Hello,

We are a consumer brand in science toys, and a contract factory will make this one for us. We want a hydraulic robot arm kit that a child of eight or older builds and then plays with, to see how water passes on a push. We expect to sell 30,000 a year.

The arm should turn, lift, bend and grip, each motion worked separately by hand. It must swing through at least 100° and reach at least 330 mm from its turning axis at full stretch. It picks a light toy crate off the table, carries it and puts it down. The crate comes with the kit and measures at least 50 mm a side. The payload is 20 g. We would like the arm to stay where it is when the child lets go.

It stands free on an ordinary table, with no clamps, and must not tip anywhere in its swing with that load. It is used indoors, by wet hands, with tap water.

Building it must need no glue, tools or batteries. Children will take it apart again, so it should survive ten builds, and we want to be able to post out single replacement pieces. It has to pass EN 71-1.

Everything goes into our standard shelf box, 375 × 285 × 75 mm inside, and the contents may weigh 500 g at most, dry.

The boxed kit should cost us no more than 9 euros from the factory. Please choose pieces that ordinary contract shops can make; we have no preferred process or supplier.

Kind regards

---

**What a thumb can do**

The only power is a child's hand, so I begin there. I take 16 N as a steady push and 26 N as a hard one. Each motion gets two equal cylinders joined by a tube. Their bore then cancels out, and what counts is force times stroke.

Making cylinders and seals would eat the 9 euros, so I buy 10 mL Luer-slip syringes: 14.5 mm bore, 61 mm stroke. Allowing 3 N of friction per seal, a steady push leaves 16 − 6 = 10 N at the working plunger, and a hard one 20 N. The bore area is 165 mm², so the water sees (26 − 3)/165 = 0.14 MPa, or 1.4 bar. A pull is limited by the atmosphere to about 0.101 × 165 − 3 = 13.7 N.

The shoulder works hardest. I estimate 0.4 N m there at full stretch with 20 g. Over 47° that is about 0.4 × 0.82 = 0.33 J, against 10 N × 61 mm = 0.61 J available. Half the stroke would leave nothing, so 10 mL it is.

**The arm**

The boom is 193 mm between pivots, and the pads sit about 254 mm ahead of the elbow. The shoulder cylinder stands in front of the column and pushes the boom from 19° to 66° above level. Its lever is about 64 mm at its shortest, so 10 N gives 0.64 N m against the 0.4 needed. The elbow cylinder lies behind the boom and pushes and pulls the forearm's 73 mm tail through 44°, with at least 61 mm of lever. Even if the forearm's 69 g all sat at the pads, it would need 0.089 × 9.81 × 0.254 = 0.22 N m with the load, against 0.61.

In the forearm, a third syringe moves a slider with two links that turn the jaws. Pulling closes them. The lever is about 18 mm for both jaws together, so 10 N gives 10 × 18/2/93 = 1 N at each pad. The links' heels meet at full opening, before the linkage can reach its dead centre.

The arm nests in layers. The forearm's sides are 20 mm apart inside, the boom's 25.6 mm and the column's 31.2 mm, which leaves 0.3 mm of play between moving boards.

**Turning it evenly**

For the swivel I compare a crank with a rack. A crank that turns 100° on a 61 mm stroke has a radius of 61/(2 sin 50°) = 40 mm. It has torque enough, but its lever changes from 40 to 26 mm, its syringe must rock, and with its eye it sweeps about 46 mm from the axis, where I want the posts that tie deck to floor.

A rack on a 24-tooth, module 2 gear has a lever of 24 mm everywhere, and its back stays 33.5 mm from the axis. So the plunger stands still between two bulkheads, while the barrel slides and carries the rack. A travel of 50 mm gives 120°. The rack's step meets a post at one end of the swing, and its tail meets a bulkhead at the other.

The column's spindle runs in the deck and the floor, 32 mm apart. The arm's overhang, about 0.32 N m, loads each bearing with 0.32/0.032 = 10 N. I put a nylon bush in the deck for the acetal spindle. The 11.6 mm journal allows for the 12 mm bore closing when the bush is pressed in.

**Keeping it on its feet**

Swung 60° aside, that overhang has a sideways part of 0.28 N m. Arm and base weigh about 3.4 N loaded, so the centre of mass would lie 0.28/3.4 = 82 mm off the middle line, and the rails stand at 64 mm. It would tip.

Feet about 200 mm across would cure that, but they need a much larger sheet for the floor. The control box has to exist anyway and weighs about 96 g, so I dock it to the base. A tongue passes through two rails and takes a ring, and a toe hooks under the rear foot. With the arm swung away from the box, the centre comes back to about (0.28 − 0.94 × 0.107)/4.3 = 42 mm. Swung the other way, the box is an outrigger. This costs one ring and some extra outline on pieces that I need already.

**Boards, covers and pins**

There are 44 different load-carrying plates. Moulding them would take 44 cavities, which the price rules out. Foam board is cheap and light, but 10 N on a 6 mm pin in two 2 mm boards is 10/(2 × 2 × 6) = 0.4 MPa, and a polystyrene core crushes at 0.1 to 0.2. So 2.5 mm printed plywood carries the loads. Even 20 N on a pin presses it with only 0.7 MPa. A laser cuts it with no die for each shape.

Foam board, 2 mm thick, makes the walls and covers and keeps the weight down. It is cut on steel-rule dies, since a laser would melt the core. Folded covers get a half-cut in the same stroke and ship flat.

Without glue, the joints must grip by themselves. Sheet thickness varies, so slots in plywood are 0.2 mm shorter than their tabs and grip the cut edges. Slots in foam are 0.3 mm narrow and grip the faces. Where a joint could be pulled open, a silicone O-ring sits in notches behind the slot. There are 43 rings in all, and they roll off again.

Only nine shapes are moulded: the pivot sleeves and their caps, the spindle and gear in acetal, and the bush in nylon. A sleeve is tight in a 5.8 mm hole and runs in a 6.4 mm one. The caps' barbs have sloping backs, so a firm pull should draw them.

**Water and building order**

Four PVC tubes, 3 mm bore and 5 mm outside, join the syringes without valves. The plates at the arm's three nozzles have 5.7 mm holes that clamp tube and nozzle together. The jaw tube runs inside the boom, the swivel tube has a rolling loop, and a comb on the far side of the base grips all four.

The builder sets the floor on its rails, builds the swivel drive under the open deck, and lowers the deck. Boom, cylinders and forearm are then pinned on from outside. Each circuit is filled from its control syringe, away from the boards, before the control box is closed. For service, the covers pull off first; then rings and caps are meant to come off by hand, so that any piece can be replaced.

**Check against the email**

- Four separate motions: met.
- Swing: met, 120°.
- Reach: met, about 385 mm at full stretch. With the crate on the table it is about 300 mm.
- Payload of 20 g: met by calculation at the shoulder and elbow. The swivel needs an estimated 0.12 N m and gets about 0.18 after the rack's friction, so that is to be tested.
- Crate: met on size, 60 mm. Picking it up is missed: the pads must hold it a little above its middle to clear the table, and each stands 31° open on it, so friction must exceed tan 31° = 0.6. Wet foam on varnished paper can't be relied on for that. Pads turned in the jaws to lie flat on the 60 mm crate would need only 0.02 × 9.81/(2 × 1) = 0.1, but they would no longer close flat on thin things, and the crate would hang by friction alone. Jaws for such pads, and a rest for the crate that works at every tilt of the forearm, have to be worked out; the model has neither.
- Staying put: missed at the shoulder, and to be tested elsewhere. A pair's seals hold about 6 N and the loaded shoulder puts 5 N on them. That is too close, so the shoulder's control plunger must get a brake of about 3 N, which brings the hold to 9 N. A steady push then leaves 16 − 9 = 7 N, or 7 × 0.08 = 0.56 N m at full stretch, where the lever is 80 mm, against the 0.4 needed. What rubs on the plunger, and how it keeps to about 3 N when wet and where the ribs narrow towards the thumb, has to be worked out by trial. The model doesn't have this brake; until it does, the instructions ask for a thumb on that control.
- Not tipping: met by calculation with the arm swung away from the docked control box, by about 22 mm. Swung towards the box, it is to be tested, since the dock's joints then carry part of the load. Undocked it fails, so docking is a building step.
- No glue, tools or batteries: met; the pads come self-adhesive.
- Ten builds, by children of eight: to be tested, above all the foam slots.
- Wet hands: to be tested. The printed faces are varnished, but the cut edges are bare.
- Single replacement pieces: every join but the pads' is made to pull apart. Whether fingers can draw the caps, by heads only 1.6 mm high, is to be tested.
- EN 71-1: to be tested. The feet have rounded corners, and the only fluid is water.
- Shelf box: the longest piece, 332 mm, fits. Packing the whole stack is to be tested.
- Mass: about 425 g dry by estimate, which leaves 75 g for instructions, bags, the brake and the new jaws. These have still to be weighed, so the 500 g isn't settled.
- 30,000 a year in ordinary shops: laser, steel-rule dies and small moulds are ordinary processes, but the volume isn't shown. At 68 plywood pieces a kit, the lasers must cut about 2 million a year, and the time for that has to be worked out.
- 9 euros: not costed. Bought syringes, plywood without dies, foam covers and the docked box serve it, but the whole boxed kit needs quotes before release, with the laser time in them.

design.py (build123d, millimetres) builds the pieces and their assembly, and ends with product, the parts list, where each made piece names the folder of its shop programs. Its other words: bodies: what moves as one, the first standing still; joins: how the copies of a body hold; joints: a tree, each at 0 in the pose drawn; loose: taken away before the rest moves; stops: copies that meet at the end of a range; loops: pins that close a linkage; couples: gears, screws, belts and cables; cables: drawn only; order: each copy with the way it comes from, and how far; show: about six seconds of the product at work; yearly: how many are made in a year; spec: the ratings, loads, sizes and flows of such a product; turn: leaves its place by turning; drives: what moves each axis; tools: tool points with their payload. Part 1 of 3:

FILE: design.py
"""Hydraulic robot arm kit: laser-cut plywood and die-cut foam board, slotted together and worked by four pairs of syringes."""

from math import acos, atan2, cos, degrees, dist, hypot, pi, radians, sin, sqrt, tan

from build123d import *


# ---------------------------------------------------------------- board and its joints
BOARD = 2.5  # printed model plywood, for the plates that carry load
SKIN = 2
GRIP = 0.2  # a slot in plywood is so much shorter than its tab, and so grips however thick the sheet runs
SKIN_GRIP, PIN_GRIP, SYRINGE_GRIP = 0.3, 0.2, 0.1  # how much too small a slot in foam, a pin's hole and a syringe's seat are cut
PLAY, PIN_PLAY = 0.3, 0.4  # between boards that move past each other, and round a pin
THIN_PLAY = 0.2  # between the layers of a riveted linkage
TAB, RIB_TAB, SHORT_TAB, LONG_TAB = 12, 6, 9, 15
TAB_PROUD = 1  # a plain tab stands so far out of its slot
TAB_HEAD, SHORT_HEAD, TAB_CORNER, TAB_BARB = 3, 1.5, 0.8, 0.5
CORD, SQUEEZE = 1.5, 0.3  # of the silicone rings that lock the tabs, and how far the boards press into them
RING_RISE, RING_SINK = CORD / 2 - SQUEEZE, 0.5  # a ring's middle lies so far above the slot, and so far inside the tab's edge
FOLD_RADIUS = 2  # a skin ships flat and hinges on its inner paper along a half-cut; the open crease is drawn round
TUBE_D, TUBE_HOLE, TUBE_ON = 5, 7, 7.5  # the last is how far a tube is pushed on its nozzle
TUBE_CLAMP, NOZZLE_CLAMP = 4.8, 5.7  # holes that squeeze a tube by 0.2: by itself, and swollen over its nozzle
WATER_D = 1.5
RIGHT, UP, LEFT, DOWN = 0, 90, 180, 270
SIDES = (-1, 1)  # near, far

# ---------------------------------------------------------------- 10 mL syringe, Luer slip (ISO 80369-7)
BARREL_D, BORE, BARREL_LENGTH, BARREL_FLOOR = 15.9, 14.5, 82, 1  # length from the middle of the flange
FLANGE_LENGTH, FLANGE_WIDTH, FLANGE_TIP, FLANGE_THICK = 29.9, 18, 11.5, 2.5
FLANGE_SLOT = 15  # the flange is so wide where it enters a side plate: its flanks wedge there and centre the barrel
NOZZLE_D, NOZZLE_LENGTH, NOZZLE_BORE, LUER_TAPER = 4, 8, 2, 0.06
THUMB_D, THUMB_THICK = 16.5, 1.5
RIB_SPAN, RIB_THICK, NECK_SPAN, NECK_LENGTH, NECK_TAPER = 13.4, 1, 8, 10, 10
SEAL_LENGTH, STOP_DISC_D, STOP_DISC_AT, BEAD_D = 7, 14.2, 18, 13.8
STROKE = 61
PLUNGER_IN = 14  # from the flange to the thumb face, pushed home
FILLS = (STROKE, 45, 56, 54)  # length of water in the two barrels of the shoulder, jaw, swivel and elbow circuits
PLUNGER_LENGTH = PLUNGER_IN + BARREL_LENGTH - BARREL_FLOOR

# ---------------------------------------------------------------- rivets and axles
PIN_D, PIN_BORE, COUNTERBORE, DRAFT, LEAD_IN = 6, 3, 3.9, 0.5, 0.4
STUD_D, STUD_SLIT, STUD_SEAT, STUD_LENGTH, STUD_PLAY = 2.9, 1.2, 4.5, 6.4, 0.1
BARB_D, BARB_WIDTH, BARB_LAND, BARB_RETURN = 3.7, 1.8, 0.3, 25  # its back slopes, so that a firm pull draws the cap
RIVET_HEAD, AXLE_HEAD, HEAD_HEIGHT = 12, 10.5, 1.6
HEAD_SLOT_WIDTH, HEAD_SLOT_DEPTH, HEAD_SLOT_TURNS = 1.2, 0.7, (-65, -50, 50, 0)
TIGHT_HOLE, RUNNING_HOLE, HEAD_HOLE = PIN_D - PIN_GRIP, PIN_D + PIN_PLAY, 13
WASHER_D, SPACER_D = 24, 12.4

# ---------------------------------------------------------------- base
FLOOR_Z, DECK_Z = 13, 45.5  # undersides
FLOOR_TOP, DECK_TOP = FLOOR_Z + BOARD, DECK_Z + BOARD
FLOOR_HALF, BASE_REAR = 51, 162.5  # the floor's far edge and far rear foot mirror the near ones
FOOT_HALF, FOOT_LENGTH, FOOT_CORNER = 72.5, 45, 5
FRONT_FOOT_X, REAR_FOOT_X = -85, 129
NOSE_X, NOSE_HALF, NOSE_ROOT_HALF = -114.5, 29, 55
RAIL_Y, RAIL_LENGTH, RAIL_TOE, RAIL_SLOPE, RAIL_SOLE, RAIL_ARCH = 64, 97, 6, 10, 23, 2.5
KEEL_Y, KEEL_FRONT, KEEL_SOLE, KEEL_RING_X = 24, -154, 33, -94
KEEL_REAR, KEEL_TAB_X, FIN_X, FIN_LENGTH, KEEL_REAR_RING_X = 55, 25, 32, 20, 140
WALL_BOTTOM, WALL_TOP, WALL_FRONT, LOW_WALL_TOP = 9, 52, -51, 48.5
SIDE_DECK_TABS, SIDE_FLOOR_TABS, SIDE_END_TAB_Z = (-26, 57, 126), (-22, 80), 42
FRONT_WALL_PATH = ((-49, -50), (-59, -44), (-59, 23.5), (-38.5, 40))
FAR_WALL_PATH = ((-41, 42), (25, 42), (75.5, 2.5), (BASE_REAR, 2.5))
FRONT_X = FRONT_WALL_PATH[1][0] + SKIN / 2  # inner faces of the walls
FAR_Y, WAIST_Y = FAR_WALL_PATH[0][1] - SKIN / 2, FAR_WALL_PATH[-1][1] - SKIN / 2
FRONT_DECK_TABS, FRONT_EAR, DRAIN_D = (-27, 9), 18, 5
GRILLE_Y, GRILLE_Z, GRILLE_PITCH, GRILLE_COUNT, GRILLE_LENGTH = 11.5, 37.5, 6.5, 3, 12
FAR_DECK_TABS, FAR_WALL_STEP = ((5, FAR_Y), (95, WAIST_Y), (137, WAIST_Y)), -12
REAR_WALL_NEAR, CLIP_Y, CLIP_TOP, CLIP_HALF, CLIP_MOUTH = -59, -27, 64, 9, 4.5
NEAR_POST, FAR_POST, FAR_POST_TURN, FRONT_POST, POST_WIDTH = (-6, -40), (-31, 25), 50, (-41, -25), 16
FAR_POST_FOOT, PORTAL_LEGS, PORTAL_TOP = 10.5, (-42, 27), 38
TUBE_EXIT, TUBE_EXIT_LENGTH = 19, 14  # in the slanted wall, from its rear fold
COMB_YS, COMB_END = (34, 26, 18, 10), 39  # where each control's tube, from the left, is gripped behind the base
FRONT_RIB_Y, FRONT_RIB_LENGTH, FRONT_RIB_TAB_Z = -18, 9, 23
HOOK_X, HOOK_TOP, HOOK_Y, HOOK_SEAT_Z = REAR_FOOT_X + (FOOT_LENGTH - BOARD) / 2, 44.5, -62, 32

# ---------------------------------------------------------------- swivel
SWIVEL, SWIVEL_HALF = 26, 60
TURNTABLE_D = 64
# A rack on the swivel barrel turns a gear on the column's spindle, with a lever of 24 all through the swing
MODULE, GEAR_TEETH, RACK_TEETH, PRESSURE_ANGLE, BACKLASH = 2, 24, 10, 20, 0.3
GEAR_R, GEAR_PITCH, DEDENDUM = MODULE * GEAR_TEETH / 2, MODULE * pi, 1.25 * MODULE
MOULD_WALL, ROOT_R = 2, 0.5
GEAR_FACE, SHROUD_D, GEAR_BOSS_D, GEAR_PLAY = 4, 56, 13.5, 0.5
# The spindle runs in a bush in the deck and in the floor, 32 apart, which take the arm's tilt as 10 N each
BUSH_BORE, BUSH_D, BUSH_LENGTH, BUSH_FLANGE_D, BUSH_FLANGE = 12, 15, 4, 22, 1
JOURNAL_D = BUSH_BORE - PIN_GRIP - THIN_PLAY  # the deck's grip closes the bush's bore, and the running play comes on top
SPINDLE_FLANGE_D, SPINDLE_CORE_D, SHANK_D = 46, 7.5, 7.6
SEAT_D, SEAT_FLATS, SEAT_LENGTH, SEAT_GRIP = 10, 8, 6, 0.1
LEG, KEY_X, KEY_Z, KEY_HEIGHT, LUG_WIDTH, LUG_BAR = 14, 14, 60.5, 7, 12, 4
SPINDLE_Z = DECK_TOP + BUSH_FLANGE  # under its flange
TURNTABLE_Z = SPINDLE_Z + MOULD_WALL  # the two flanges hold it 3 off the deck, so that it never rubs there
TURNTABLE_TOP, SPINDLE_TIP_Z = TURNTABLE_Z + BOARD, FLOOR_Z - PLAY
# The swivel plunger stands still, its thumb disc between two bulkheads; the barrel slides under the turntable with the carriage.
SWIVEL_Y, SWIVEL_THUMB_X = -21.7, 120.5
SWIVEL_Z, SWIVEL_MID_OUT, TONGUE_Z = 25, 39.5, 34.5  # the plunger stands so far out with the arm in line
TONGUE_TOP = TONGUE_Z + BOARD
GEAR_Z = TONGUE_TOP + GEAR_PLAY  # under its shroud
PLUNGER_BULKHEAD_X, THUMB_BULKHEAD_X = SWIVEL_THUMB_X - THUMB_THICK - BOARD / 2, SWIVEL_THUMB_X + BOARD / 2
BULKHEAD_TABS = 14  # to each side of the syringe
GUIDE_FROM, GUIDE_TO, GUIDE_WIDTH, GUIDE_HALF = 30, 111, 6, 7.7
PRONG, CARRIAGE_LEAD = GUIDE_WIDTH - 2 * PLAY, 20  # the prongs run so far ahead of the flange
RACK_BACK_Y, RACK_LEDGE, RACK_NOSE, TONGUE_FRONT = -33.5, 3, 113, 28  # the last two ahead of the flange
CARRIAGE_HALF, CARRIAGE_NECK = 17, 26
FLANGE_PLATES = tuple(side * (FLANGE_THICK + BOARD) / 2 for side in SIDES)  # from the flange
CARRIAGE_PLATES = tuple(x - CARRIAGE_LEAD for x in FLANGE_PLATES)

# ---------------------------------------------------------------- the arm's layers, from its middle plane
INNER_HALF = 10  # inside the forearm and the cylinder housings
BOOM_HALF = INNER_HALF + BOARD + PLAY
COLUMN_HALF = BOOM_HALF + BOARD + PLAY
INNER_Y, BOOM_Y, COLUMN_Y = (half + BOARD / 2 for half in (INNER_HALF, BOOM_HALF, COLUMN_HALF))

# ---------------------------------------------------------------- column
SHOULDER, COLUMN_HEAD_R, COLUMN_FRONT, COLUMN_LEAN = (12.5, 188), 12.5, -23.5, 12
COLUMN_REAR = SHOULDER[0] + COLUMN_HEAD_R
BRACKET_PIVOT, BRACKET_R, BRACKET_ANGLE, BRACKET_BAR = (-49, 137), 11, 35, 8.5
WEB_X, WEB_TOP, WEB_TABS, WEB_NOTCH, WEB_NOTCH_Z = 3, 120, (87.5, 110), 11, 94
BACK_BOTTOM, BACK_TOP, BACK_TABS = 115, 199, (130, 175)

# ---------------------------------------------------------------- boom; it lies along -x from the shoulder
BOOM_LENGTH, BOOM_R, BOOM_ELEVATION = 193, 12, 50.5
LIFT_EYE, LIFT_EYE_R, ELBOW_RAM_PIVOT = (-133, -14), 9.5, -56
BOOM_RIBS = ((-29, -1), (-77, -1), (-157, 1))  # place, and the side on which the tube passes
RIB_HOLE_OFFSET, BOOM_SKIN_END = 4.5, -14
BOOM_COVER_HALF, BELLY_FROM, BELLY_TO, BELLY_NOTCH, BELLY_TABS = 19.5, -112, -15, 10, (-93, -30)
SPINE_FROM, SPINE_TO, SPINE_TABS = -166, -70, (-150, -88)

# ---------------------------------------------------------------- lift cylinders; z runs out along the plunger from the flange
SHOULDER_EAR, ELBOW_EAR, EAR_R, EAR_WIDTH = (22, -77), (33, -80), 8, 14
HOUSING_HALF, HOUSING_END, HOUSING_HEAD_HALF, HOUSING_HEAD = 9, -89, 14.5, 8
HOUSING_FLOOR_Z = -BARREL_LENGTH - BOARD / 2
COVER_HALF, COVER_TOP, SHORT_COVER_END = 16.5, -8, -68
LONG_COVER_TABS, SHORT_COVER_TABS = (-27, -69.5), (-22, -52)
YOKE_EYE, YOKE_R, YOKE_END, YOKE_EAR_HALF = 13, 10, 8, 14.5  # eye and end from the thumb face
YOKE_LAYER = (RIB_THICK + BOARD) / 2
YOKE_BAND_AT = YOKE_R + CORD

# ---------------------------------------------------------------- forearm; the gripper is toward -x from the elbow
FOREARM_DROOP, TAIL, FOREARM_R = 20, 73, 12.5
RAMP_FOOT, RAMP_HEAD, FOREARM_TOP, FOREARM_FRONT = -19, -40, 22.5, -127
SLIDEWAY_FRONT, SLIDEWAY_LEAD = -143, (4, 1.5)
PALM_TOP, PALM_REAR, PALM_HALF, PALM_WING_X, PALM_WING_HALF, PALM_FORK = -3.5, -42, 20, -120, 33.5, -157
PALM_RING_X, PALM_TAB_X, PALM_SLOT = -133, -75, (-130, 17)
JAW_FLANGE_X = -117.5
NOZZLE_RIB_X, TAIL_RIB_X, TAIL_RIB_BOTTOM = JAW_FLANGE_X + BARREL_LENGTH + BOARD / 2, 50, -8
HOOD_FRONT, HOOD_LIP, HOOD_LIP_HALF, HOOD_BOTTOM, HOOD_RADIUS = -115, -123.5, 15, -12, 4
HOOD_TOP_TABS, HOOD_SIDE_TABS = (-104, -64), (-96, -58)
VENT_X, VENT_PITCH, VENT_COUNT, VENT_Z, VENT_LENGTH, VENT_WIDTH = -99, 4.6, 4, 8.5, 19, 1.6
TAIL_COVER_HALF, TAIL_COVER_END, TAIL_COVER_TABS = 15.5, 70, (-4, 53)
HOOD_PATH = tuple((side * (PALM_HALF + SKIN / 2), z) for side, z in
                  ((-1, HOOD_BOTTOM), (-1, FOREARM_TOP + SKIN / 2), (1, FOREARM_TOP + SKIN / 2), (1, HOOD_BOTTOM)))

# ---------------------------------------------------------------- gripper; the jaw is the near one, about its pivot
JAW_Z = PALM_TOP + THIN_PLAY + BOARD / 2
JAW_LINK_Z = JAW_Z + BOARD + THIN_PLAY
SPACER_Z = JAW_LINK_Z + BOARD + THIN_PLAY
JAW_AXIS_Z = SPACER_Z + BOARD + YOKE_LAYER
JAW_PIVOT, JAW_EYE_R, JAW_ARM, JAW_ARM_ANGLE, JAW_ARM_R = (-165.5, 25.5), 8, 19.3, 123, 5.8
JAW_LINK, JAW_LINK_WIDTH, SLIDER_PIN_Y = 13.7, 12, 6.5
HEEL_FROM, HEEL_TO, HEEL_BACK = 2, 9, 2.5  # behind the slider's pin, with the jaws wide open
SLIDER_PINS, SLIDER_NOSE, SLIDER_END, SLIDER_HALF = 12.5, 19, 11, 13.5  # from the thumb face
JAW_CLOSE, JAW_OPEN = 28.8, 20
JAW_BACK = ((6, -4), (-33, -57, 26), (-75, -40, 40), (-98, -39, 2))
JAW_THROAT = ((-72, -32, 7), (-38, -43, 18), (-9, -2, 8))
JAW_TEETH = (((-64, -34.5), 75), ((-49, -39), 75), ((-36, -37), 120), ((-27, -24), 145), ((-18, -12), 145))  # root, direction
TOOTH_HEIGHT, TOOTH_WIDTH = 2.5, 6
PAD_CENTRE, PAD_ANGLE, PAD_LENGTH, PAD_HEIGHT, PAD_THICK, PAD_SEAT = (-88, -29), 31, 52, 41, 5, 26
PAD_WINDOW = (15, 7)  # round the ring that locks the pad's plate
CRATE, CRATE_FINGERS = 60, (-14, 14)
CRATE_AT, CRATE_TILT = (-259, -5, 1.5), (15.5, -5, 14.5)
CRATE_PATH = tuple((x * (CRATE - SKIN) / 2 + dx, y * (CRATE - SKIN) / 2 + dy) for x, y, dx, dy in
                   ((-1, -1, -SKIN / 2, 0), (1, -1, 0, 0), (1, 1, 0, 0), (-1, 1, 0, 0), (-1, -1, 0, SKIN / 2 + THIN_PLAY)))

# ---------------------------------------------------------------- control box
BOX_AT, BOX_TURN = (232, 107.5), 3.5
BOX_LENGTH, BOX_WIDTH, BOX_HEIGHT, BOX_INNER_HALF, BOX_TABS = 156, 66, 41.5, 28.5, (-18, 18)
CONTROL_PITCH, RACK_HEIGHT = 33, 30
CONTROL_Z, CONTROL_FLANGE_Y = BOX_HEIGHT / 2, -BOX_INNER_HALF - BOARD - FLANGE_THICK / 2
CONTROL_XS = tuple((k - 1.5) * CONTROL_PITCH for k in range(4))
DIVIDER_XS = tuple(k * CONTROL_PITCH for k in (-1, 0, 1))
BOX_END_X = 2 * CONTROL_PITCH
RACK_STACK = 2 * BOARD + FLANGE_THICK
WINDOW_X, WINDOW_TIP, WINDOW_YS, NOTCH_YS = 53, 20, (-14, -2.5, 9), (-28, -9)
CONTROL_SEATS = (0, 2, 1, 3)  # from the left, of the shoulder, jaw, swivel and elbow controls
# The box is the arm's counterweight and outrigger: a tongue goes through two of the base's rails, and a toe under its foot
DOCK_TOP, DOCK_EYE_R, DOCK_TOE_X = 11, 5, -97
DOCK_END_X = REAR_FOOT_X + RAIL_LENGTH / 2

# ---------------------------------------------------------------- tubes, where they pass under the racks and loop behind the control box
ON_TABLE, TUBE_PITCH, TUBE_BEND, LANE_X, LANE_TURN, LOOP_WIDTH, LOOP_Y = TUBE_D / 2, 5.2, 16, -53.5, 70, 32, 83
CROSSING_Y, CROSSING_PITCH, CROSSING_Z = -56, 6.5, 15  # over the box's tongue
LANE_XS = tuple(LANE_X + k * TUBE_PITCH for k in range(4))

# ---------------------------------------------------------------- lengths under the pins' heads
SHORT_GRIP = 2 * BOARD + PLAY + THIN_PLAY
LONG_GRIP = 4 * BOARD + RIB_THICK + 2 * THIN_PLAY
AXLE_GRIP = 2 * (BOOM_HALF + BOARD) + PLAY + THIN_PLAY
PIVOT_GRIP = 2 * (COLUMN_HALF + BOARD) + THIN_PLAY


# ================================================================ sketch features
def polar(origin, length, angle):
    return origin[0] + length * cos(radians(angle)), origin[1] + length * sin(radians(angle))


def heading(start, end):
    return degrees(atan2(end[1] - start[1], end[0] - start[0]))


def outline(*corners, mode=Mode.ADD):
    """A polygon; a corner (x, y, radius) is rounded."""
    points = [corner[:2] for corner in corners]
    if sum(a[0] * b[1] - b[0] * a[1] for a, b in zip(points, points[1:] + points[:1])) < 0:
        points.reverse()
    with BuildSketch() as shape:
        Polygon(*points, align=None)
        for x, y, *radius in corners:
            if radius:
                fillet(shape.vertices().sort_by_distance((x, y, 0))[0], radius[0])
    add(shape.sketch, mode=mode)


def both_sides(*corners):
    """The corners on the +y side, and back along their mirror images."""
    return [*corners, *((x, -y, *radius) for x, y, *radius in reversed(corners))]


def panel(x0, x1, y0, y1, radius=0, mode=Mode.ADD):
    outline(*((x, y, radius) if radius else (x, y) for x, y in ((x0, y0), (x1, y0), (x1, y1), (x0, y1))), mode=mode)


def disc(x, y, diameter, mode=Mode.ADD):
    with Locations((x, y)):
        Circle(diameter / 2, mode=mode)


def hole(x, y, diameter):
    disc(x, y, diameter, Mode.SUBTRACT)


def opening(x, y, length, width, turn=0):
    with Locations((x, y)):
        Rectangle(length, width, rotation=turn, mode=Mode.SUBTRACT)


def slot(x, y, length=TAB, turn=0, takes=BOARD):
    """A slot in plywood; it grips a tab by its two cut edges."""
    opening(x, y, length - GRIP, takes, turn)


def skin_slot(x, y, length=TAB, turn=0, takes=BOARD):
    """A slot in foam; it grips a tab by its two faces."""
    opening(x, y, length, takes - SKIN_GRIP, turn)


def tab(x, y, toward, length=TAB, reach=BOARD):
    """A tab on the edge at x, y; its rounded corners lead it in."""
    with Locations(Location((x, y, 0), toward)):
        outline(*both_sides((-TAB_CORNER, length / 2), (reach, length / 2, TAB_CORNER)))


def barbed_tab(x, y, toward):
    """Its arrow head is pushed through a skin and hooks behind it."""
    with Locations(Location((x, y, 0), toward)):
        outline(*both_sides((-TAB_CORNER, TAB / 2), (SKIN, TAB / 2), (SKIN, TAB / 2 + TAB_BARB), (SKIN + SHORT_HEAD, TAB / 2 - TAB_BARB, TAB_CORNER)))


def waist(x, y, toward, length=TAB):
    """Two shallow notches for a ring that only binds."""
    for side in SIDES:
        hole(*polar((x, y), side * length / 2, toward + 90), CORD)


def ring_tab(x, y, toward, through=BOARD, head=TAB_HEAD):
    """A tab that a silicone ring, sunk in two notches, locks behind its slot."""
    tab(x, y, toward, TAB, through + CORD + head)
    for side in SIDES:
        with Locations(polar(polar((x, y), through + RING_RISE, toward), side * TAB / 2, toward + 90)):
            SlotCenterToCenter(2 * RING_SINK, CORD, rotation=toward + 90, mode=Mode.SUBTRACT)


def turns(path):
    """The angle through which a path turns left at each corner."""
    headings = [heading(a, b) for a, b in zip(path, path[1:])]
    return [0, *((b - a + 180) % 360 - 180 for a, b in zip(headings, headings[1:])), 0]


def beside(path, distance):
    """The corners of a path, moved to its left."""
    headings = [heading(a, b) for a, b in zip(path[:1] + path[:-1], path[1:2] + path[1:])]
    return [polar(point, distance / cos(radians(turn / 2)), way + 90 + turn / 2) for point, way, turn in zip(path, headings, turns(path))]


def folded(path, radius=FOLD_RADIUS):
    """The section of a skin that is creased at the corners of its middle line."""
    faces = [[(*point, radius + SKIN * (turn * side < 0)) if turn else point for point, turn in zip(beside(path, side * SKIN / 2), turns(path))]
             for side in SIDES]
    outline(*faces[0], *reversed(faces[1]))


TAIL_COVER_PATH = tuple(beside(((RAMP_HEAD, FOREARM_TOP), (RAMP_FOOT, FOREARM_R), (TAIL_COVER_END, FOREARM_R)), SKIN / 2))
SLANT = heading(FAR_WALL_PATH[2], FAR_WALL_PATH[1])
SWIVEL_TUBE_EXIT = polar(FAR_WALL_PATH[2], TUBE_EXIT, SLANT)


# ================================================================ base
def make_floor():
    """Floor of the base, in one with the front and rear feet."""
    front, rear = ((x - FOOT_LENGTH / 2, x + FOOT_LENGTH / 2) for x in (FRONT_FOOT_X, REAR_FOOT_X))
    with BuildPart() as floor:
        with BuildSketch():
            outline(*both_sides((NOSE_X, NOSE_HALF, 20), (front[0], NOSE_ROOT_HALF, 20),
                                (front[0], FOOT_HALF, FOOT_CORNER), (front[1], FOOT_HALF, FOOT_CORNER), (front[1], FLOOR_HALF, 2),
                                (rear[0], FLOOR_HALF), (rear[0], FOOT_HALF, FOOT_CORNER), (rear[1], FOOT_HALF, 2), (rear[1], FLOOR_HALF),
                                (BASE_REAR, FLOOR_HALF)))
            for x in SIDE_FLOOR_TABS:
                tab(x, -FLOOR_HALF, DOWN, LONG_TAB, SKIN + TAB_PROUD)
            tab(BASE_REAR, SWIVEL_Y, RIGHT, LONG_TAB, SKIN + TAB_PROUD)
            for side in SIDES:
                slot(FRONT_FOOT_X, side * RAIL_Y)
                slot(REAR_FOOT_X, side * RAIL_Y)
                slot(KEEL_RING_X, side * KEEL_Y)
                slot(PLUNGER_BULKHEAD_X, SWIVEL_Y + side * BULKHEAD_TABS, turn=90)
                slot(HOOK_X, SWIVEL_Y + side * BULKHEAD_TABS, turn=90)
            slot(THUMB_BULKHEAD_X, SWIVEL_Y, turn=90)
            slot(KEEL_TAB_X, -KEEL_Y)
            slot(FIN_X, KEEL_Y, FIN_LENGTH)
            slot(KEEL_REAR_RING_X, KEEL_Y)
            slot(*NEAR_POST, turn=90)
            slot(*polar(FAR_POST, FAR_POST_FOOT, FAR_POST_TURN), turn=FAR_POST_TURN)
            for y in PORTAL_LEGS:
                slot(FRONT_POST[0], y, turn=90)
            hole(0, 0, PIN_D + THIN_PLAY)
            slot(FRONT_X + FRONT_RIB_LENGTH / 2, FRONT_RIB_Y, RIB_TAB)
        extrude(amount=BOARD / 2, both=True)
    return floor.part


def runner(front, rear, front_sole, seat_from, seat_to):
    """The outline of a rail: sloping ends, an arch between its soles, and a seat for the floor."""
    outline((front, 0), (front, RAIL_TOE, 2), (front + RAIL_SLOPE, FLOOR_TOP, 2), (rear - RAIL_SLOPE, FLOOR_TOP, 2), (rear, RAIL_TOE, 2), (rear, 0),
            (rear - RAIL_SOLE, 0), (rear - RAIL_SOLE - RAIL_ARCH, RAIL_ARCH), (front + front_sole + RAIL_ARCH, RAIL_ARCH), (front + front_sole, 0))
    panel(seat_from, seat_to, FLOOR_Z, FLOOR_TOP, mode=Mode.SUBTRACT)


def make_rail():
    with BuildPart() as rail:
        with BuildSketch():
            runner(-RAIL_LENGTH / 2, RAIL_LENGTH / 2, RAIL_SOLE, -FOOT_LENGTH / 2, FOOT_LENGTH / 2)
            ring_tab(0, FLOOR_Z, UP)
        extrude(amount=BOARD / 2, both=True)
    return rail.part


def dock_crossing(y):
    """Where the control box's tongue crosses the base at this y: the x there, and how far that is from the box's middle line."""
    end = polar(BOX_AT, -BOX_END_X, BOX_TURN)
    return end[0] + (end[1] - y) * tan(radians(BOX_TURN)), (end[1] - y) / cos(radians(BOX_TURN))


def dock_eye(x, rear):
    """Squares a rail's rear end, and gives it a window for the control box's tongue."""
    front = rear - RAIL_SLOPE - DOCK_EYE_R
    outline((front, 0), (rear, 0), (rear, FLOOR_TOP, DOCK_EYE_R), (front, FLOOR_TOP))
    opening(x, (BOARD + DOCK_TOP) / 2, BOARD + 2 * PLAY, DOCK_TOP - BOARD + THIN_PLAY)


def make_dock_rail():
    """The far rear rail, which the control box plugs into"""
    with BuildPart() as rail:
        with BuildSketch():
            runner(-RAIL_LENGTH / 2, RAIL_LENGTH / 2, RAIL_SOLE, -FOOT_LENGTH / 2, FOOT_LENGTH / 2)
            ring_tab(0, FLOOR_Z, UP)
            dock_eye(dock_crossing(RAIL_Y)[0] - REAR_FOOT_X, RAIL_LENGTH / 2)
        extrude(amount=BOARD / 2, both=True)
    return rail.part


def make_keel():
    """Near toe rail; it runs on under the turntable, where the swivel barrel slides on its rear tab."""
    with BuildPart() as keel:
        with BuildSketch():
            runner(KEEL_FRONT, KEEL_REAR, KEEL_SOLE, NOSE_X, KEEL_REAR)
            ring_tab(KEEL_RING_X, FLOOR_Z, UP)
            tab(KEEL_TAB_X, FLOOR_Z, UP, reach=SWIVEL_Z - BARREL_D / 2 - FLOOR_Z - THIN_PLAY)
        extrude(amount=BOARD / 2, both=True)
    return keel.part


def make_far_keel():
    """Far toe rail; its fin braces the deck lengthwise, and its tail takes the control box's tongue."""
    with BuildPart() as keel:
        with BuildSketch():
            runner(KEEL_FRONT, DOCK_END_X, KEEL_SOLE, NOSE_X, BASE_REAR)
            for x in (KEEL_RING_X, KEEL_REAR_RING_X):
                ring_tab(x, FLOOR_Z, UP)
            tab(FIN_X, FLOOR_Z, UP, FIN_LENGTH, DECK_Z - FLOOR_Z)
            tab(FIN_X, DECK_Z, UP)
            dock_eye(dock_crossing(KEEL_Y)[0], DOCK_END_X)
        extrude(amount=BOARD / 2, both=True)
    return keel.part


def make_near_post():
    """Ties the deck to the floor; the rack slides on its ledge, and its edge keeps the rack in mesh."""
    back = RACK_BACK_Y - NEAR_POST[1]
    guide, ledge = back - THIN_PLAY, TONGUE_Z - THIN_PLAY
    with BuildPart() as post:
        with BuildSketch():
            outline((-POST_WIDTH / 2, FLOOR_TOP), (back + RACK_LEDGE, FLOOR_TOP), (back + RACK_LEDGE, ledge), (guide, ledge), (guide, DECK_Z),
                    (-POST_WIDTH / 2, DECK_Z))
            ring_tab(0, FLOOR_TOP, DOWN)
            ring_tab(0, DECK_Z, UP)
        extrude(amount=BOARD / 2, both=True)
    return post.part


def make_far_post():
    """Ties the deck to the floor beside the turntable; its foot steps outside the keel."""
    with BuildPart() as post:
        with BuildSketch():
            outline((-POST_WIDTH / 2, FLOOR_TOP), (POST_WIDTH / 2 + FAR_POST_FOOT, FLOOR_TOP), (POST_WIDTH / 2, DECK_Z), (-POST_WIDTH / 2, DECK_Z))
            ring_tab(FAR_POST_FOOT, FLOOR_TOP, DOWN)
            ring_tab(0, DECK_Z, UP)
        extrude(amount=BOARD / 2, both=True)
    return post.part


def make_front_post():
    """A portal that braces the deck crosswise; the rack and the swivel tube pass under it."""
    (near, far), half = PORTAL_LEGS, POST_WIDTH / 2
    with BuildPart() as post:
        with BuildSketch():
            outline((near - half, FLOOR_TOP), (near + half, FLOOR_TOP), (near + half, PORTAL_TOP, 1), (far - half, PORTAL_TOP, 5),
                    (far - half, FLOOR_TOP), (far + half, FLOOR_TOP), (far + half, DECK_Z), (near - half, DECK_Z))
            for y in PORTAL_LEGS:
                tab(y, FLOOR_TOP, DOWN)
            tab(FRONT_POST[1], DECK_Z, UP)
        extrude(amount=BOARD / 2, both=True)
    return post.part


def make_front_rib():
    """Holds the foot of the front wall, and props the deck's front edge."""
    with BuildPart() as rib:
        with BuildSketch():
            panel(FRONT_X, FRONT_X + FRONT_RIB_LENGTH, FLOOR_TOP, DECK_Z)
            tab(FRONT_X + FRONT_RIB_LENGTH / 2, FLOOR_TOP, DOWN, RIB_TAB)
            tab(FRONT_X, FRONT_RIB_TAB_Z, LEFT, SHORT_TAB, SKIN + TAB_PROUD)
        extrude(amount=BOARD / 2, both=True)
    return rib.part


def make_plunger_bulkhead():
    """Straddles the swivel plunger's neck, in front of its thumb disc."""
    with BuildPart() as bulkhead:
        with BuildSketch():
            panel(-FLOOR_HALF, WAIST_Y, FLOOR_TOP, DECK_Z)
            for side in SIDES:
                tab(SWIVEL_Y + side * BULKHEAD_TABS, FLOOR_TOP, DOWN)
                tab(SWIVEL_Y + side * BULKHEAD_TABS, DECK_Z, UP, reach=BOARD + TAB_HEAD)
            with Locations((SWIVEL_Y, FLOOR_TOP)):
                SlotCenterToCenter(2 * (SWIVEL_Z - FLOOR_TOP), NECK_SPAN, rotation=90, mode=Mode.SUBTRACT)
        extrude(amount=BOARD / 2, both=True)
    return bulkhead.part


def make_thumb_bulkhead():
    """The swivel plunger's thumb disc bears on it; its comb stands out through the far wall and grips the four tubes."""
    with BuildPart() as bulkhead:
        with BuildSketch():
            panel(-FLOOR_HALF, WAIST_Y, FLOOR_TOP, DECK_Z)
            tab(SWIVEL_Y, FLOOR_TOP, DOWN)
            tab(SWIVEL_Y, DECK_Z, UP, reach=BOARD + TAB_HEAD)
            tab(WAIST_Y, SWIVEL_Z, RIGHT, reach=COMB_END - WAIST_Y)
            for y in COMB_YS:
                hole(y, SWIVEL_Z, TUBE_CLAMP)
        extrude(amount=BOARD / 2, both=True)
    return bulkhead.part


def make_hook_bulkhead():
    """Holds the rear of the deck down; its wing braces the rear foot and has a hook for a tube."""
    with BuildPart() as bulkhead:
        with BuildSketch():
            outline((WAIST_Y, FLOOR_TOP), (WAIST_Y, DECK_Z), (-FLOOR_HALF, DECK_Z), (-FLOOR_HALF, HOOK_TOP),
                    (HOOK_Y + CLIP_MOUTH / 2, HOOK_TOP, 4), (HOOK_Y + CLIP_MOUTH / 2, HOOK_SEAT_Z), (HOOK_Y - CLIP_MOUTH / 2, HOOK_SEAT_Z),
                    (HOOK_Y - CLIP_MOUTH / 2, HOOK_TOP, 4), (-FOOT_HALF, HOOK_TOP, 1), (-FOOT_HALF, FLOOR_TOP))
            hole(HOOK_Y, HOOK_SEAT_Z, TUBE_HOLE)
            tab(SWIVEL_Y - BULKHEAD_TABS, FLOOR_TOP, DOWN)
            ring_tab(SWIVEL_Y + BULKHEAD_TABS, FLOOR_TOP, DOWN)
            ring_tab(SWIVEL_Y, DECK_Z, UP)
        extrude(amount=BOARD / 2, both=True)
    return bulkhead.part


def make_deck():
    front, far = beside(FRONT_WALL_PATH, -SKIN / 2), beside(FAR_WALL_PATH, -SKIN / 2)
    with BuildPart() as deck:
        with BuildSketch():
            outline((front[0][0], -FLOOR_HALF), front[0], (*front[1], 3), (*front[2], 3), front[3], (front[3][0], FAR_Y),
                    (*far[1], 3), far[2], far[3], (BASE_REAR, -FLOOR_HALF))
            for x in SIDE_DECK_TABS:
                tab(x, -FLOOR_HALF, DOWN, LONG_TAB, SKIN + TAB_PROUD)
            for y in FRONT_DECK_TABS:
                tab(FRONT_X, y, LEFT, SHORT_TAB, SKIN + TAB_PROUD)
            for x, y in FAR_DECK_TABS:
                tab(x, y, UP, LONG_TAB, SKIN + TAB_PROUD)
            hole(0, 0, BUSH_D - PIN_GRIP)
            with Locations(*(((GUIDE_FROM + GUIDE_TO) / 2, SWIVEL_Y + side * GUIDE_HALF) for side in SIDES)):
                SlotOverall(GUIDE_TO - GUIDE_FROM, GUIDE_WIDTH, mode=Mode.SUBTRACT)
            for side in SIDES:
                slot(PLUNGER_BULKHEAD_X, SWIVEL_Y + side * BULKHEAD_TABS, turn=90)
            for x, y in (NEAR_POST, FRONT_POST, (THUMB_BULKHEAD_X, SWIVEL_Y), (HOOK_X, SWIVEL_Y)):
                slot(x, y, turn=90)
            slot(*FAR_POST, turn=FAR_POST_TURN)
            slot(FIN_X, KEEL_Y)
        extrude(amount=BOARD / 2, both=True)
    return deck.part


def make_side_wall():
    with BuildPart() as wall:
        with BuildSketch():
            outline((WALL_FRONT, WALL_BOTTOM), (BASE_REAR, WALL_BOTTOM), (BASE_REAR, WALL_TOP), (WALL_FRONT, WALL_TOP, 2))
            tab(BASE_REAR, SIDE_END_TAB_Z, RIGHT, TAB, SKIN + TAB_PROUD)
            panel(REAR_FOOT_X - FOOT_LENGTH / 2, REAR_FOOT_X + FOOT_LENGTH / 2, WALL_BOTTOM, FLOOR_TOP, mode=Mode.SUBTRACT)
            panel(HOOK_X - BOARD / 2, HOOK_X + BOARD / 2, FLOOR_TOP, HOOK_TOP, mode=Mode.SUBTRACT)
            for x in SIDE_DECK_TABS:
                skin_slot(x, DECK_Z + BOARD / 2, LONG_TAB)
            for x in SIDE_FLOOR_TABS:
                skin_slot(x, FLOOR_Z + BOARD / 2, LONG_TAB)
        extrude(amount=SKIN / 2, both=True)
    return wall.part


def make_rear_wall():
    """The horns on top are a clip for tubes."""
    far = WAIST_Y + SKIN
    horns = [[(CLIP_Y + side * (CLIP_HALF + 3), WALL_TOP, 5), (CLIP_Y + side * (CLIP_HALF - 1), CLIP_TOP, 2.5),
              (CLIP_Y + side * CLIP_MOUTH / 2, CLIP_TOP, 2.5), (CLIP_Y + side * CLIP_MOUTH / 2, WALL_TOP + TUBE_D / 2)] for side in SIDES]
    with BuildPart() as wall:
        with BuildSketch():
            outline((REAR_WALL_NEAR, WALL_BOTTOM, 2), (REAR_WALL_NEAR, WALL_TOP, 3), *horns[0], *reversed(horns[1]), (far, WALL_TOP), (far, WALL_BOTTOM))
            hole(CLIP_Y, WALL_TOP + TUBE_D / 2, TUBE_HOLE)
            skin_slot(-FLOOR_HALF - SKIN / 2, SIDE_END_TAB_Z, TAB, 90, SKIN)
            skin_slot(SWIVEL_Y, FLOOR_Z + BOARD / 2, LONG_TAB)
        extrude(amount=SKIN / 2, both=True)
    return wall.part


def make_front_wall():
    """Folded round both front corners; its wings are tucked behind the side wall and the far wall, which keep them folded."""
    corner, end = FRONT_WALL_PATH[1], FRONT_WALL_PATH[0]
    with BuildPart() as wall:
        with BuildSketch(Plane.XY.offset(FLOOR_TOP)):
            folded(FRONT_WALL_PATH)
        extrude(amount=LOW_WALL_TOP - FLOOR_TOP)
        with BuildSketch(Plane.YZ.offset(FRONT_X)):
            for y in FRONT_DECK_TABS:
                outline((y - FRONT_EAR / 2, LOW_WALL_TOP), (y + FRONT_EAR / 2, LOW_WALL_TOP),
                        (y + SHORT_TAB / 2 + 1, WALL_TOP, 3), (y - SHORT_TAB / 2 - 1, WALL_TOP, 3))
        extrude(amount=-SKIN)
        with BuildSketch(Plane.YZ.offset(FRONT_X)):
            with Locations(*((y, DECK_Z + BOARD / 2) for y in FRONT_DECK_TABS)):
                Rectangle(SHORT_TAB, BOARD - SKIN_GRIP)
            with Locations((FRONT_RIB_Y, FRONT_RIB_TAB_Z)):
                Rectangle(BOARD - SKIN_GRIP, SHORT_TAB)
            with Locations((GRILLE_Y, GRILLE_Z)), GridLocations(GRILLE_PITCH, 0, GRILLE_COUNT, 1):
                SlotOverall(GRILLE_LENGTH, VENT_WIDTH, rotation=90)
        extrude(amount=-SKIN, mode=Mode.SUBTRACT)
        with BuildSketch(Plane(((corner[0] + end[0]) / 2, (corner[1] + end[1]) / 2, FLOOR_TOP), z_dir=(*polar((0, 0), 1, heading(corner, end) + 90), 0))):
            Circle(DRAIN_D / 2)
        extrude(amount=SKIN, both=True, mode=Mode.SUBTRACT)
    return wall.part


def make_far_wall():
    """Folded twice: the base is wide round the gear and narrow round the plunger."""
    with BuildPart() as wall:
        with BuildSketch(Plane.XY.offset(FLOOR_TOP)):
            folded(FAR_WALL_PATH)
        extrude(amount=WALL_TOP - FLOOR_TOP)
        with BuildSketch(Plane.XZ.offset(-FAR_Y)):
            outline((FAR_WALL_PATH[0][0], LOW_WALL_TOP), (FAR_WALL_STEP, LOW_WALL_TOP),
                    (FAR_WALL_STEP + WALL_TOP - LOW_WALL_TOP, WALL_TOP), (FAR_WALL_PATH[0][0], WALL_TOP))
        extrude(amount=-SKIN, mode=Mode.SUBTRACT)
        for x, y in FAR_DECK_TABS:
            with Locations((x, y + SKIN / 2, DECK_Z + BOARD / 2)):
                Box(LONG_TAB, SKIN, BOARD - SKIN_GRIP, mode=Mode.SUBTRACT)
        with Locations((THUMB_BULKHEAD_X, WAIST_Y + SKIN / 2, SWIVEL_Z)):
            Box(BOARD - SKIN_GRIP, SKIN, TAB, mode=Mode.SUBTRACT)
        with BuildSketch(Plane((*SWIVEL_TUBE_EXIT, FLOOR_TOP), x_dir=(*polar((0, 0), 1, SLANT), 0), z_dir=(*polar((0, 0), 1, SLANT + 90), 0))):
            RectangleRounded(TUBE_EXIT_LENGTH, 2 * TUBE_HOLE, TUBE_D / 2)  # the swivel tube's way out
        extrude(amount=SKIN, both=True, mode=Mode.SUBTRACT)
    return wall.part


# ================================================================ swivel drive
def barrel_plate():
    """Sits on the swivel barrel, with its shoulders under the tongue."""
    sole = FLOOR_TOP + THIN_PLAY
    panel(-CARRIAGE_HALF, CARRIAGE_HALF, sole, TONGUE_Z, 1)
    hole(0, SWIVEL_Z, BARREL_D - SYRINGE_GRIP)
    panel(-NECK_SPAN / 2 - PLAY, NECK_SPAN / 2 + PLAY, sole, SWIVEL_Z, mode=Mode.SUBTRACT)  # passes the plunger's neck


def make_carriage():
    """Two of these carry the swivel barrel, and their prongs run in the deck's slots."""
    with BuildPart() as carriage:
        with BuildSketch():
            barrel_plate()
            tab(0, TONGUE_Z, UP, CARRIAGE_NECK, DECK_Z - PLAY - TONGUE_Z)
            for side in SIDES:
                tab(side * GUIDE_HALF, DECK_Z - PLAY, UP, PRONG, 2 * PLAY + BOARD + CORD + TAB_HEAD)
                waist(side * GUIDE_HALF, DECK_TOP + PLAY + CORD / 2, UP, PRONG)
        extrude(amount=BOARD / 2, both=True)
    return carriage.part


def make_flange_plate():
    """Two of these straddle the swivel barrel's flange and drive the tongue; a ring round their prongs locks it down"""
    with BuildPart() as plate:
        with BuildSketch():
            barrel_plate()
            tab(0, TONGUE_Z, UP, CARRIAGE_NECK, BOARD - SQUEEZE)
            tab(0, TONGUE_TOP - SQUEEZE, UP, PRONG, SQUEEZE + CORD + TAB_HEAD)
            waist(0, TONGUE_TOP + RING_RISE, UP, PRONG)
        extrude(amount=BOARD / 2, both=True)
    return plate.part


def make_tongue():
    """The swivel's rack, from the barrel's flange. Its step meets the near post and its tail the bulkhead at the ends of the swing"""
    pitch_line, back = -GEAR_R - SWIVEL_Y, RACK_BACK_Y - SWIVEL_Y
    step = NEAR_POST[0] + BOARD / 2 - swivel_flange_x(-SWIVEL_HALF)
    tail = PLUNGER_BULKHEAD_X - BOARD / 2 - swivel_flange_x(SWIVEL_HALF)
    half, lean = (GEAR_PITCH - BACKLASH) / 4, tan(radians(PRESSURE_ANGLE))
    with BuildPart() as tongue:
        with BuildSketch():
            outline((-RACK_NOSE, back, ROOT_R), (step, back), (step, -CARRIAGE_HALF, 1), (tail, -CARRIAGE_HALF, 2), (tail, CARRIAGE_HALF, 2),
                    (-TONGUE_FRONT, CARRIAGE_HALF, 2), (-TONGUE_FRONT, pitch_line - DEDENDUM, 8), (-RACK_NOSE, pitch_line - DEDENDUM))
            with Locations((-swivel_flange_x(0), pitch_line)), GridLocations(GEAR_PITCH, 0, RACK_TEETH, 1):
                outline((half + DEDENDUM * lean, -DEDENDUM), (half - MODULE * lean, MODULE), (-half + MODULE * lean, MODULE),
                        (-half - DEDENDUM * lean, -DEDENDUM))
            for x in (*CARRIAGE_PLATES, *FLANGE_PLATES):
                slot(x, 0, CARRIAGE_NECK, 90)
        extrude(amount=BOARD / 2, both=True)
    return tongue.part


def gear_tooth():
    """One involute tooth, on the +x axis."""
    base, root = GEAR_R * cos(radians(PRESSURE_ANGLE)), GEAR_R - DEDENDUM

    def involute(radius):
        return tan(acos(base / radius)) - acos(base / radius)

    radii = (base, *(GEAR_R + k * MODULE / 2 for k in (-1, 0, 1, 2)))
    angles = [degrees((GEAR_PITCH - BACKLASH) / 4 / GEAR_R + involute(GEAR_R) - involute(radius)) for radius in radii]
    near, far = ([polar((0, 0), radius, side * angle) for radius, angle in zip(radii, angles)] for side in SIDES)
    with BuildSketch() as tooth:
        with BuildLine():
            Spline(*near)
            ThreePointArc(near[-1], (radii[-1], 0), far[-1])
            Spline(*reversed(far))
            Polyline(far[0], polar((0, 0), root - ROOT_R, angles[0]), polar((0, 0), root - ROOT_R, -angles[0]), near[0])
        make_face()
    return tooth.sketch


def keyed_seat(grip=0):
    """The section, with two flats, on which the gear sits."""
    Circle((SEAT_D + grip) / 2)
    Rectangle(2 * SEAT_D, SEAT_FLATS + grip, mode=Mode.INTERSECT)


def make_swivel_gear():
    """Its shroud keeps the rack down, and its boss reaches to the floor, so that it can't leave its seat"""
    root, seat_end, foot = GEAR_R - DEDENDUM, MOULD_WALL - SEAT_LENGTH, FLOOR_TOP + GEAR_PLAY - GEAR_Z
    taper, tooth = tan(radians(2 * DRAFT)), gear_tooth()
    bore, rim = SEAT_FLATS / 2 - SEAT_GRIP, root - MOULD_WALL
    with BuildPart() as gear:
        with BuildSketch(Plane.XZ):
            outline((bore, MOULD_WALL), (SHROUD_D / 2, MOULD_WALL, ROOT_R), (SHROUD_D / 2, 0), (root, 0), (root, -GEAR_FACE),
                    (rim + GEAR_FACE * taper, -GEAR_FACE), (rim, 0, ROOT_R), (GEAR_BOSS_D / 2, 0, ROOT_R), (GEAR_BOSS_D / 2 + foot * taper, foot),
                    (bore + (seat_end - foot) * taper, foot), (bore, seat_end))
        revolve(axis=Axis.Z)
        with BuildSketch() as rim_and_teeth:
            Circle(root)
            with PolarLocations(0, GEAR_TEETH):
                add(tooth)
            fillet(rim_and_teeth.vertices().sort_by_distance((0, 0, 0))[:2 * GEAR_TEETH], ROOT_R)
            Circle(root - MOULD_WALL / 2, mode=Mode.SUBTRACT)
        extrude(amount=-GEAR_FACE)
        with BuildSketch(Plane.XY.offset(seat_end)):
            keyed_seat()
        extrude(amount=SEAT_LENGTH, mode=Mode.SUBTRACT)
        chamfer(gear.faces().sort_by(Axis.Z)[-1].inner_wires()[0].edges(), LEAD_IN)
    return gear.part


def leg_slots():
    for side in SIDES:
        slot(0, side * COLUMN_Y, LEG)


def make_spindle():
    """The column's legs stand in its flange, and the key goes under the bar of its lug; a cap under the floor holds it down"""
    shoulder, neck, tip = (z - SPINDLE_Z for z in (GEAR_Z + MOULD_WALL, FLOOR_TOP + GEAR_PLAY, SPINDLE_TIP_Z))
    seat_end, eye_top, taper = shoulder - SEAT_LENGTH + PLAY, KEY_Z + KEY_HEIGHT / 2 - SPINDLE_Z, tan(radians(2 * DRAFT))
    with BuildPart() as spindle:
        with BuildSketch(Plane.XZ):
            outline((0, MOULD_WALL), (SPINDLE_FLANGE_D / 2, MOULD_WALL, ROOT_R), (SPINDLE_FLANGE_D / 2, 0), (JOURNAL_D / 2, 0, ROOT_R),
                    (JOURNAL_D / 2 + shoulder * tan(radians(DRAFT)), shoulder), (SHANK_D / 2, shoulder), (SHANK_D / 2, seat_end),
                    (SHANK_D / 2 - (seat_end - neck) * taper, neck), *shank(neck, tip))
        revolve(axis=Axis.Z)
        with BuildSketch(Plane.XY.offset(seat_end)):
            keyed_seat(SEAT_GRIP)
        extrude(amount=shoulder - seat_end)
        with BuildSketch(Plane.XY.offset(MOULD_WALL)):
            with Locations((KEY_X, 0)):
                Rectangle(LUG_WIDTH, BOARD)
        extrude(amount=eye_top + LUG_BAR - MOULD_WALL, taper=2 * DRAFT)
        with BuildSketch(Plane.XZ):
            half, mouth = (BOARD + THIN_PLAY) / 2, (BOARD + THIN_PLAY) / 2 + eye_top * taper
            outline((KEY_X - mouth, 0), (KEY_X + mouth, 0), (KEY_X + half, eye_top), (KEY_X - half, eye_top))
        extrude(amount=BOARD, both=True, mode=Mode.SUBTRACT)
        with BuildSketch():
            with Locations(*((0, side * COLUMN_Y) for side in SIDES)):
                Rectangle(LEG - GRIP, BOARD)
        extrude(amount=MOULD_WALL, mode=Mode.SUBTRACT)
        with BuildSketch(Plane.XZ):
            socket(tip, MOULD_WALL, COUNTERBORE)
            outline((0, MOULD_WALL), (SPINDLE_CORE_D / 2, MOULD_WALL), (SPINDLE_CORE_D / 2 + shoulder * taper, shoulder + MOULD_WALL, 1),
                    (0, shoulder + MOULD_WALL))
        revolve(axis=Axis.Z, mode=Mode.SUBTRACT)
    return spindle.part


def make_swivel_bush():
    """Nylon, so that the acetal spindle runs freely in it and on its flange"""
    bore, outside = BUSH_BORE / 2, BUSH_D / 2
    with BuildPart() as bush:
        with BuildSketch(Plane.XZ):
            outline((bore + ROOT_R, BUSH_FLANGE), (BUSH_FLANGE_D / 2, BUSH_FLANGE), (BUSH_FLANGE_D / 2, 0), (outside, 0),
                    (outside, LEAD_IN - BUSH_LENGTH), (outside - LEAD_IN, -BUSH_LENGTH), (bore, -BUSH_LENGTH), (bore, BUSH_FLANGE - ROOT_R))
        revolve(axis=Axis.Z)
    return bush.part


def make_turntable():
    with BuildPart() as turntable:
        with BuildSketch():
            Circle(TURNTABLE_D / 2)
            leg_slots()
            slot(WEB_X, 0, turn=90)
            opening(KEY_X, 0, LUG_WIDTH + THIN_PLAY, BOARD + THIN_PLAY)  # for the spindle's lug
        extrude(amount=BOARD / 2, both=True)
    return turntable.part


def make_key():
    """Stands on edge through both sides of the column and the spindle's lug; the column's skins shut it in"""
    with BuildPart() as key:
        with BuildSketch():
            RectangleRounded(2 * (COLUMN_HALF + BOARD), KEY_HEIGHT, TAB_CORNER)
        extrude(amount=BOARD / 2, both=True)
    return key.part

# ================================================================ column
COLUMN_NECK = polar(SHOULDER, COLUMN_HEAD_R, 180 - COLUMN_LEAN)


def column_edge(z):
    """The point of the column's slanted front edge at this height."""
    return COLUMN_NECK[0] - (COLUMN_NECK[1] - z) * tan(radians(COLUMN_LEAN)), z


def column_profile():
    knee = COLUMN_NECK[1] - (COLUMN_NECK[0] - COLUMN_FRONT) / tan(radians(COLUMN_LEAN))
    outline((COLUMN_FRONT, TURNTABLE_TOP), (COLUMN_REAR, TURNTABLE_TOP), (COLUMN_REAR, SHOULDER[1]), COLUMN_NECK, (COLUMN_FRONT, knee, 40))
    disc(*SHOULDER, 2 * COLUMN_HEAD_R)


def make_column_side():
    """With the bracket for the shoulder cylinder, and a leg that goes through the turntable and the spindle's flange."""
    x, z = BRACKET_PIVOT
    chin = polar(BRACKET_PIVOT, BRACKET_R, 270 - BRACKET_ANGLE)
    window_top, window_front = z + BRACKET_R - BRACKET_BAR, x + BRACKET_R

    def strut(at, lift=0):
        return at, chin[1] + lift / cos(radians(BRACKET_ANGLE)) - (at - chin[0]) * tan(radians(BRACKET_ANGLE))

    window_foot = strut(column_edge(z - 2 * BRACKET_R)[0], BRACKET_BAR)
    with BuildPart() as side:
        with BuildSketch():
            outline((x, z + BRACKET_R), (0, z + BRACKET_R), strut(0), chin)
            disc(x, z, 2 * BRACKET_R)
            outline((window_front, window_top, 1), (*column_edge(window_top), 1), (*window_foot, 1), (*strut(window_front, BRACKET_BAR), 1),
                    mode=Mode.SUBTRACT)
            column_profile()
            tab(0, TURNTABLE_TOP, DOWN, LEG, TURNTABLE_TOP - SPINDLE_Z)
            slot(KEY_X, KEY_Z, KEY_HEIGHT, 90)
            for height in BACK_TABS:
                tab(COLUMN_REAR, height, RIGHT, TAB, SKIN)
            for height in WEB_TABS:
                slot(WEB_X, height, turn=90)
            hole(*SHOULDER, TIGHT_HOLE)
            hole(x, z, TIGHT_HOLE)
        extrude(amount=BOARD / 2, both=True)
    return side.part


def make_column_skin():
    with BuildPart() as skin:
        with BuildSketch():
            column_profile()
            skin_slot(WEB_X, WEB_TABS[0], turn=90)
            hole(*SHOULDER, HEAD_HOLE)
        extrude(amount=SKIN / 2, both=True)
    return skin.part


def make_column_web():
    with BuildPart() as web:
        with BuildSketch():
            panel(-COLUMN_HALF, COLUMN_HALF, TURNTABLE_TOP, WEB_TOP)
            tab(0, TURNTABLE_TOP, DOWN)
            for side, toward in zip(SIDES, (LEFT, RIGHT)):
                tab(side * COLUMN_HALF, WEB_TABS[0], toward, reach=BOARD + SKIN + TAB_PROUD)
                tab(side * COLUMN_HALF, WEB_TABS[1], toward)
            with Locations((0, WEB_TOP)):
                SlotCenterToCenter(2 * (WEB_TOP - WEB_NOTCH_Z), WEB_NOTCH, rotation=90, mode=Mode.SUBTRACT)
        extrude(amount=BOARD / 2, both=True)
    return web.part


def make_column_back():
    """Closes the column behind the jaw tube."""
    half = COLUMN_HALF + BOARD + SKIN
    with BuildPart() as back:
        with BuildSketch():
            panel(-half, half, BACK_BOTTOM, BACK_TOP, 2)
            for z in BACK_TABS:
                for side in SIDES:
                    skin_slot(side * COLUMN_Y, z, turn=90)
        extrude(amount=SKIN / 2, both=True)
    return back.part


# ================================================================ boom
def make_boom_side():
    with BuildPart() as side:
        with BuildSketch():
            with Locations((-BOOM_LENGTH / 2, 0)):
                SlotCenterToCenter(BOOM_LENGTH, 2 * BOOM_R)
            disc(*LIFT_EYE, 2 * LIFT_EYE_R)
            for x in BELLY_TABS:
                tab(x, -BOOM_R, DOWN, LONG_TAB, SKIN)
            for x in SPINE_TABS:
                tab(x, BOOM_R, UP, LONG_TAB, SKIN)
            for x, _ in BOOM_RIBS:
                slot(x, 0, RIB_TAB, 90)
            hole(0, 0, RUNNING_HOLE)
            for x, y in ((ELBOW_RAM_PIVOT, 0), LIFT_EYE, (-BOOM_LENGTH, 0)):
                hole(x, y, TIGHT_HOLE)
        extrude(amount=BOARD / 2, both=True)
    return side.part


def make_boom_skin():
    """Stops short of the column's head, and is cut away round the axles' heads."""
    with BuildPart() as skin:
        with BuildSketch():
            panel(-BOOM_LENGTH, BOOM_SKIN_END, -BOOM_R, BOOM_R)
            disc(-BOOM_LENGTH, 0, 2 * BOOM_R)
            for x, _ in BOOM_RIBS:
                skin_slot(x, 0, RIB_TAB, 90)
            for x, y in ((ELBOW_RAM_PIVOT, 0), LIFT_EYE, (-BOOM_LENGTH, 0)):
                hole(x, y, HEAD_HOLE)
        extrude(amount=SKIN / 2, both=True)
    return skin.part


def make_boom_rib():
    """Spaces the boom's sides and guides the jaw tube."""
    with BuildPart() as rib:
        with BuildSketch():
            Rectangle(2 * BOOM_HALF, 2 * BOOM_R)
            for side, toward in zip(SIDES, (LEFT, RIGHT)):
                tab(side * BOOM_HALF, 0, toward, RIB_TAB, BOARD + SKIN + TAB_PROUD)
            hole(0, RIB_HOLE_OFFSET, TUBE_HOLE + 2)
        extrude(amount=BOARD / 2, both=True)
    return rib.part


def make_boom_belly():
    """The boom's front cover, notched for the shoulder yoke."""
    with BuildPart() as cover:
        with BuildSketch():
            outline(*both_sides((BELLY_TO, BOOM_COVER_HALF, 4), (BELLY_FROM, BOOM_COVER_HALF, 3), (BELLY_FROM, INNER_HALF + BOARD, 2),
                                (BELLY_FROM + BELLY_NOTCH, INNER_HALF / 2, 2)))
            for x in BELLY_TABS:
                for side in SIDES:
                    skin_slot(x, side * BOOM_Y, LONG_TAB)
        extrude(amount=SKIN / 2, both=True)
    return cover.part


def make_boom_spine():
    """The boom's back cover."""
    with BuildPart() as cover:
        with BuildSketch():
            panel(SPINE_FROM, SPINE_TO, -BOOM_COVER_HALF, BOOM_COVER_HALF, 4)
            for x in SPINE_TABS:
                for side in SIDES:
                    skin_slot(x, side * BOOM_Y, LONG_TAB)
        extrude(amount=SKIN / 2, both=True)
    return cover.part


# ================================================================ lift cylinders
def housing_side(ear):
    """Its head takes one tip of the syringe's flange, so that the barrel is held both ways."""
    half = [(HOUSING_HALF, HOUSING_END, 1), (HOUSING_HALF, -HOUSING_HEAD + 1), (HOUSING_HEAD_HALF, -HOUSING_HEAD / 2, 2),
            (HOUSING_HEAD_HALF, HOUSING_HEAD / 2, 2), (HOUSING_HALF - 2, HOUSING_HEAD, 4)]
    with BuildPart() as side:
        with BuildSketch():
            outline(*half, *((-x, *rest) for x, *rest in reversed(half)))
            panel(0, ear[0], ear[1] - EAR_WIDTH / 2, ear[1] + EAR_WIDTH / 2)
            disc(*ear, 2 * EAR_R)
            for z in LONG_COVER_TABS:
                tab(-HOUSING_HALF, z, LEFT, TAB, SKIN + TAB_PROUD)
            for z in SHORT_COVER_TABS:
                tab(HOUSING_HALF, z, RIGHT, TAB, SKIN + TAB_PROUD)
            slot(0, 0, FLANGE_SLOT, takes=FLANGE_THICK)
            slot(0, HOUSING_FLOOR_Z)
            hole(*ear, RUNNING_HOLE)
        extrude(amount=BOARD / 2, both=True)
    return side.part


def make_shoulder_housing_side():
    return housing_side(SHOULDER_EAR)


def make_elbow_housing_side():
    return housing_side(ELBOW_EAR)


def make_housing_floor():
    """The barrel stands on it; its hole centres the nozzle and clamps the tube on it."""
    with BuildPart() as floor:
        with BuildSketch():
            Rectangle(2 * HOUSING_HALF, 2 * INNER_HALF)
            for side, toward in zip(SIDES, (DOWN, UP)):
                ring_tab(0, side * INNER_HALF, toward)
            hole(0, 0, NOZZLE_CLAMP)
        extrude(amount=BOARD / 2, both=True)
    return floor.part


def housing_cover(end, tabs):
    with BuildPart() as cover:
        with BuildSketch():
            panel(-COVER_HALF, COVER_HALF, end, COVER_TOP, 3)
            for z in tabs:
                for side in SIDES:
                    skin_slot(side * INNER_Y, z, turn=90)
        extrude(amount=SKIN / 2, both=True)
    return cover.part


def make_long_cover():
    return housing_cover(HOUSING_END, LONG_COVER_TABS)
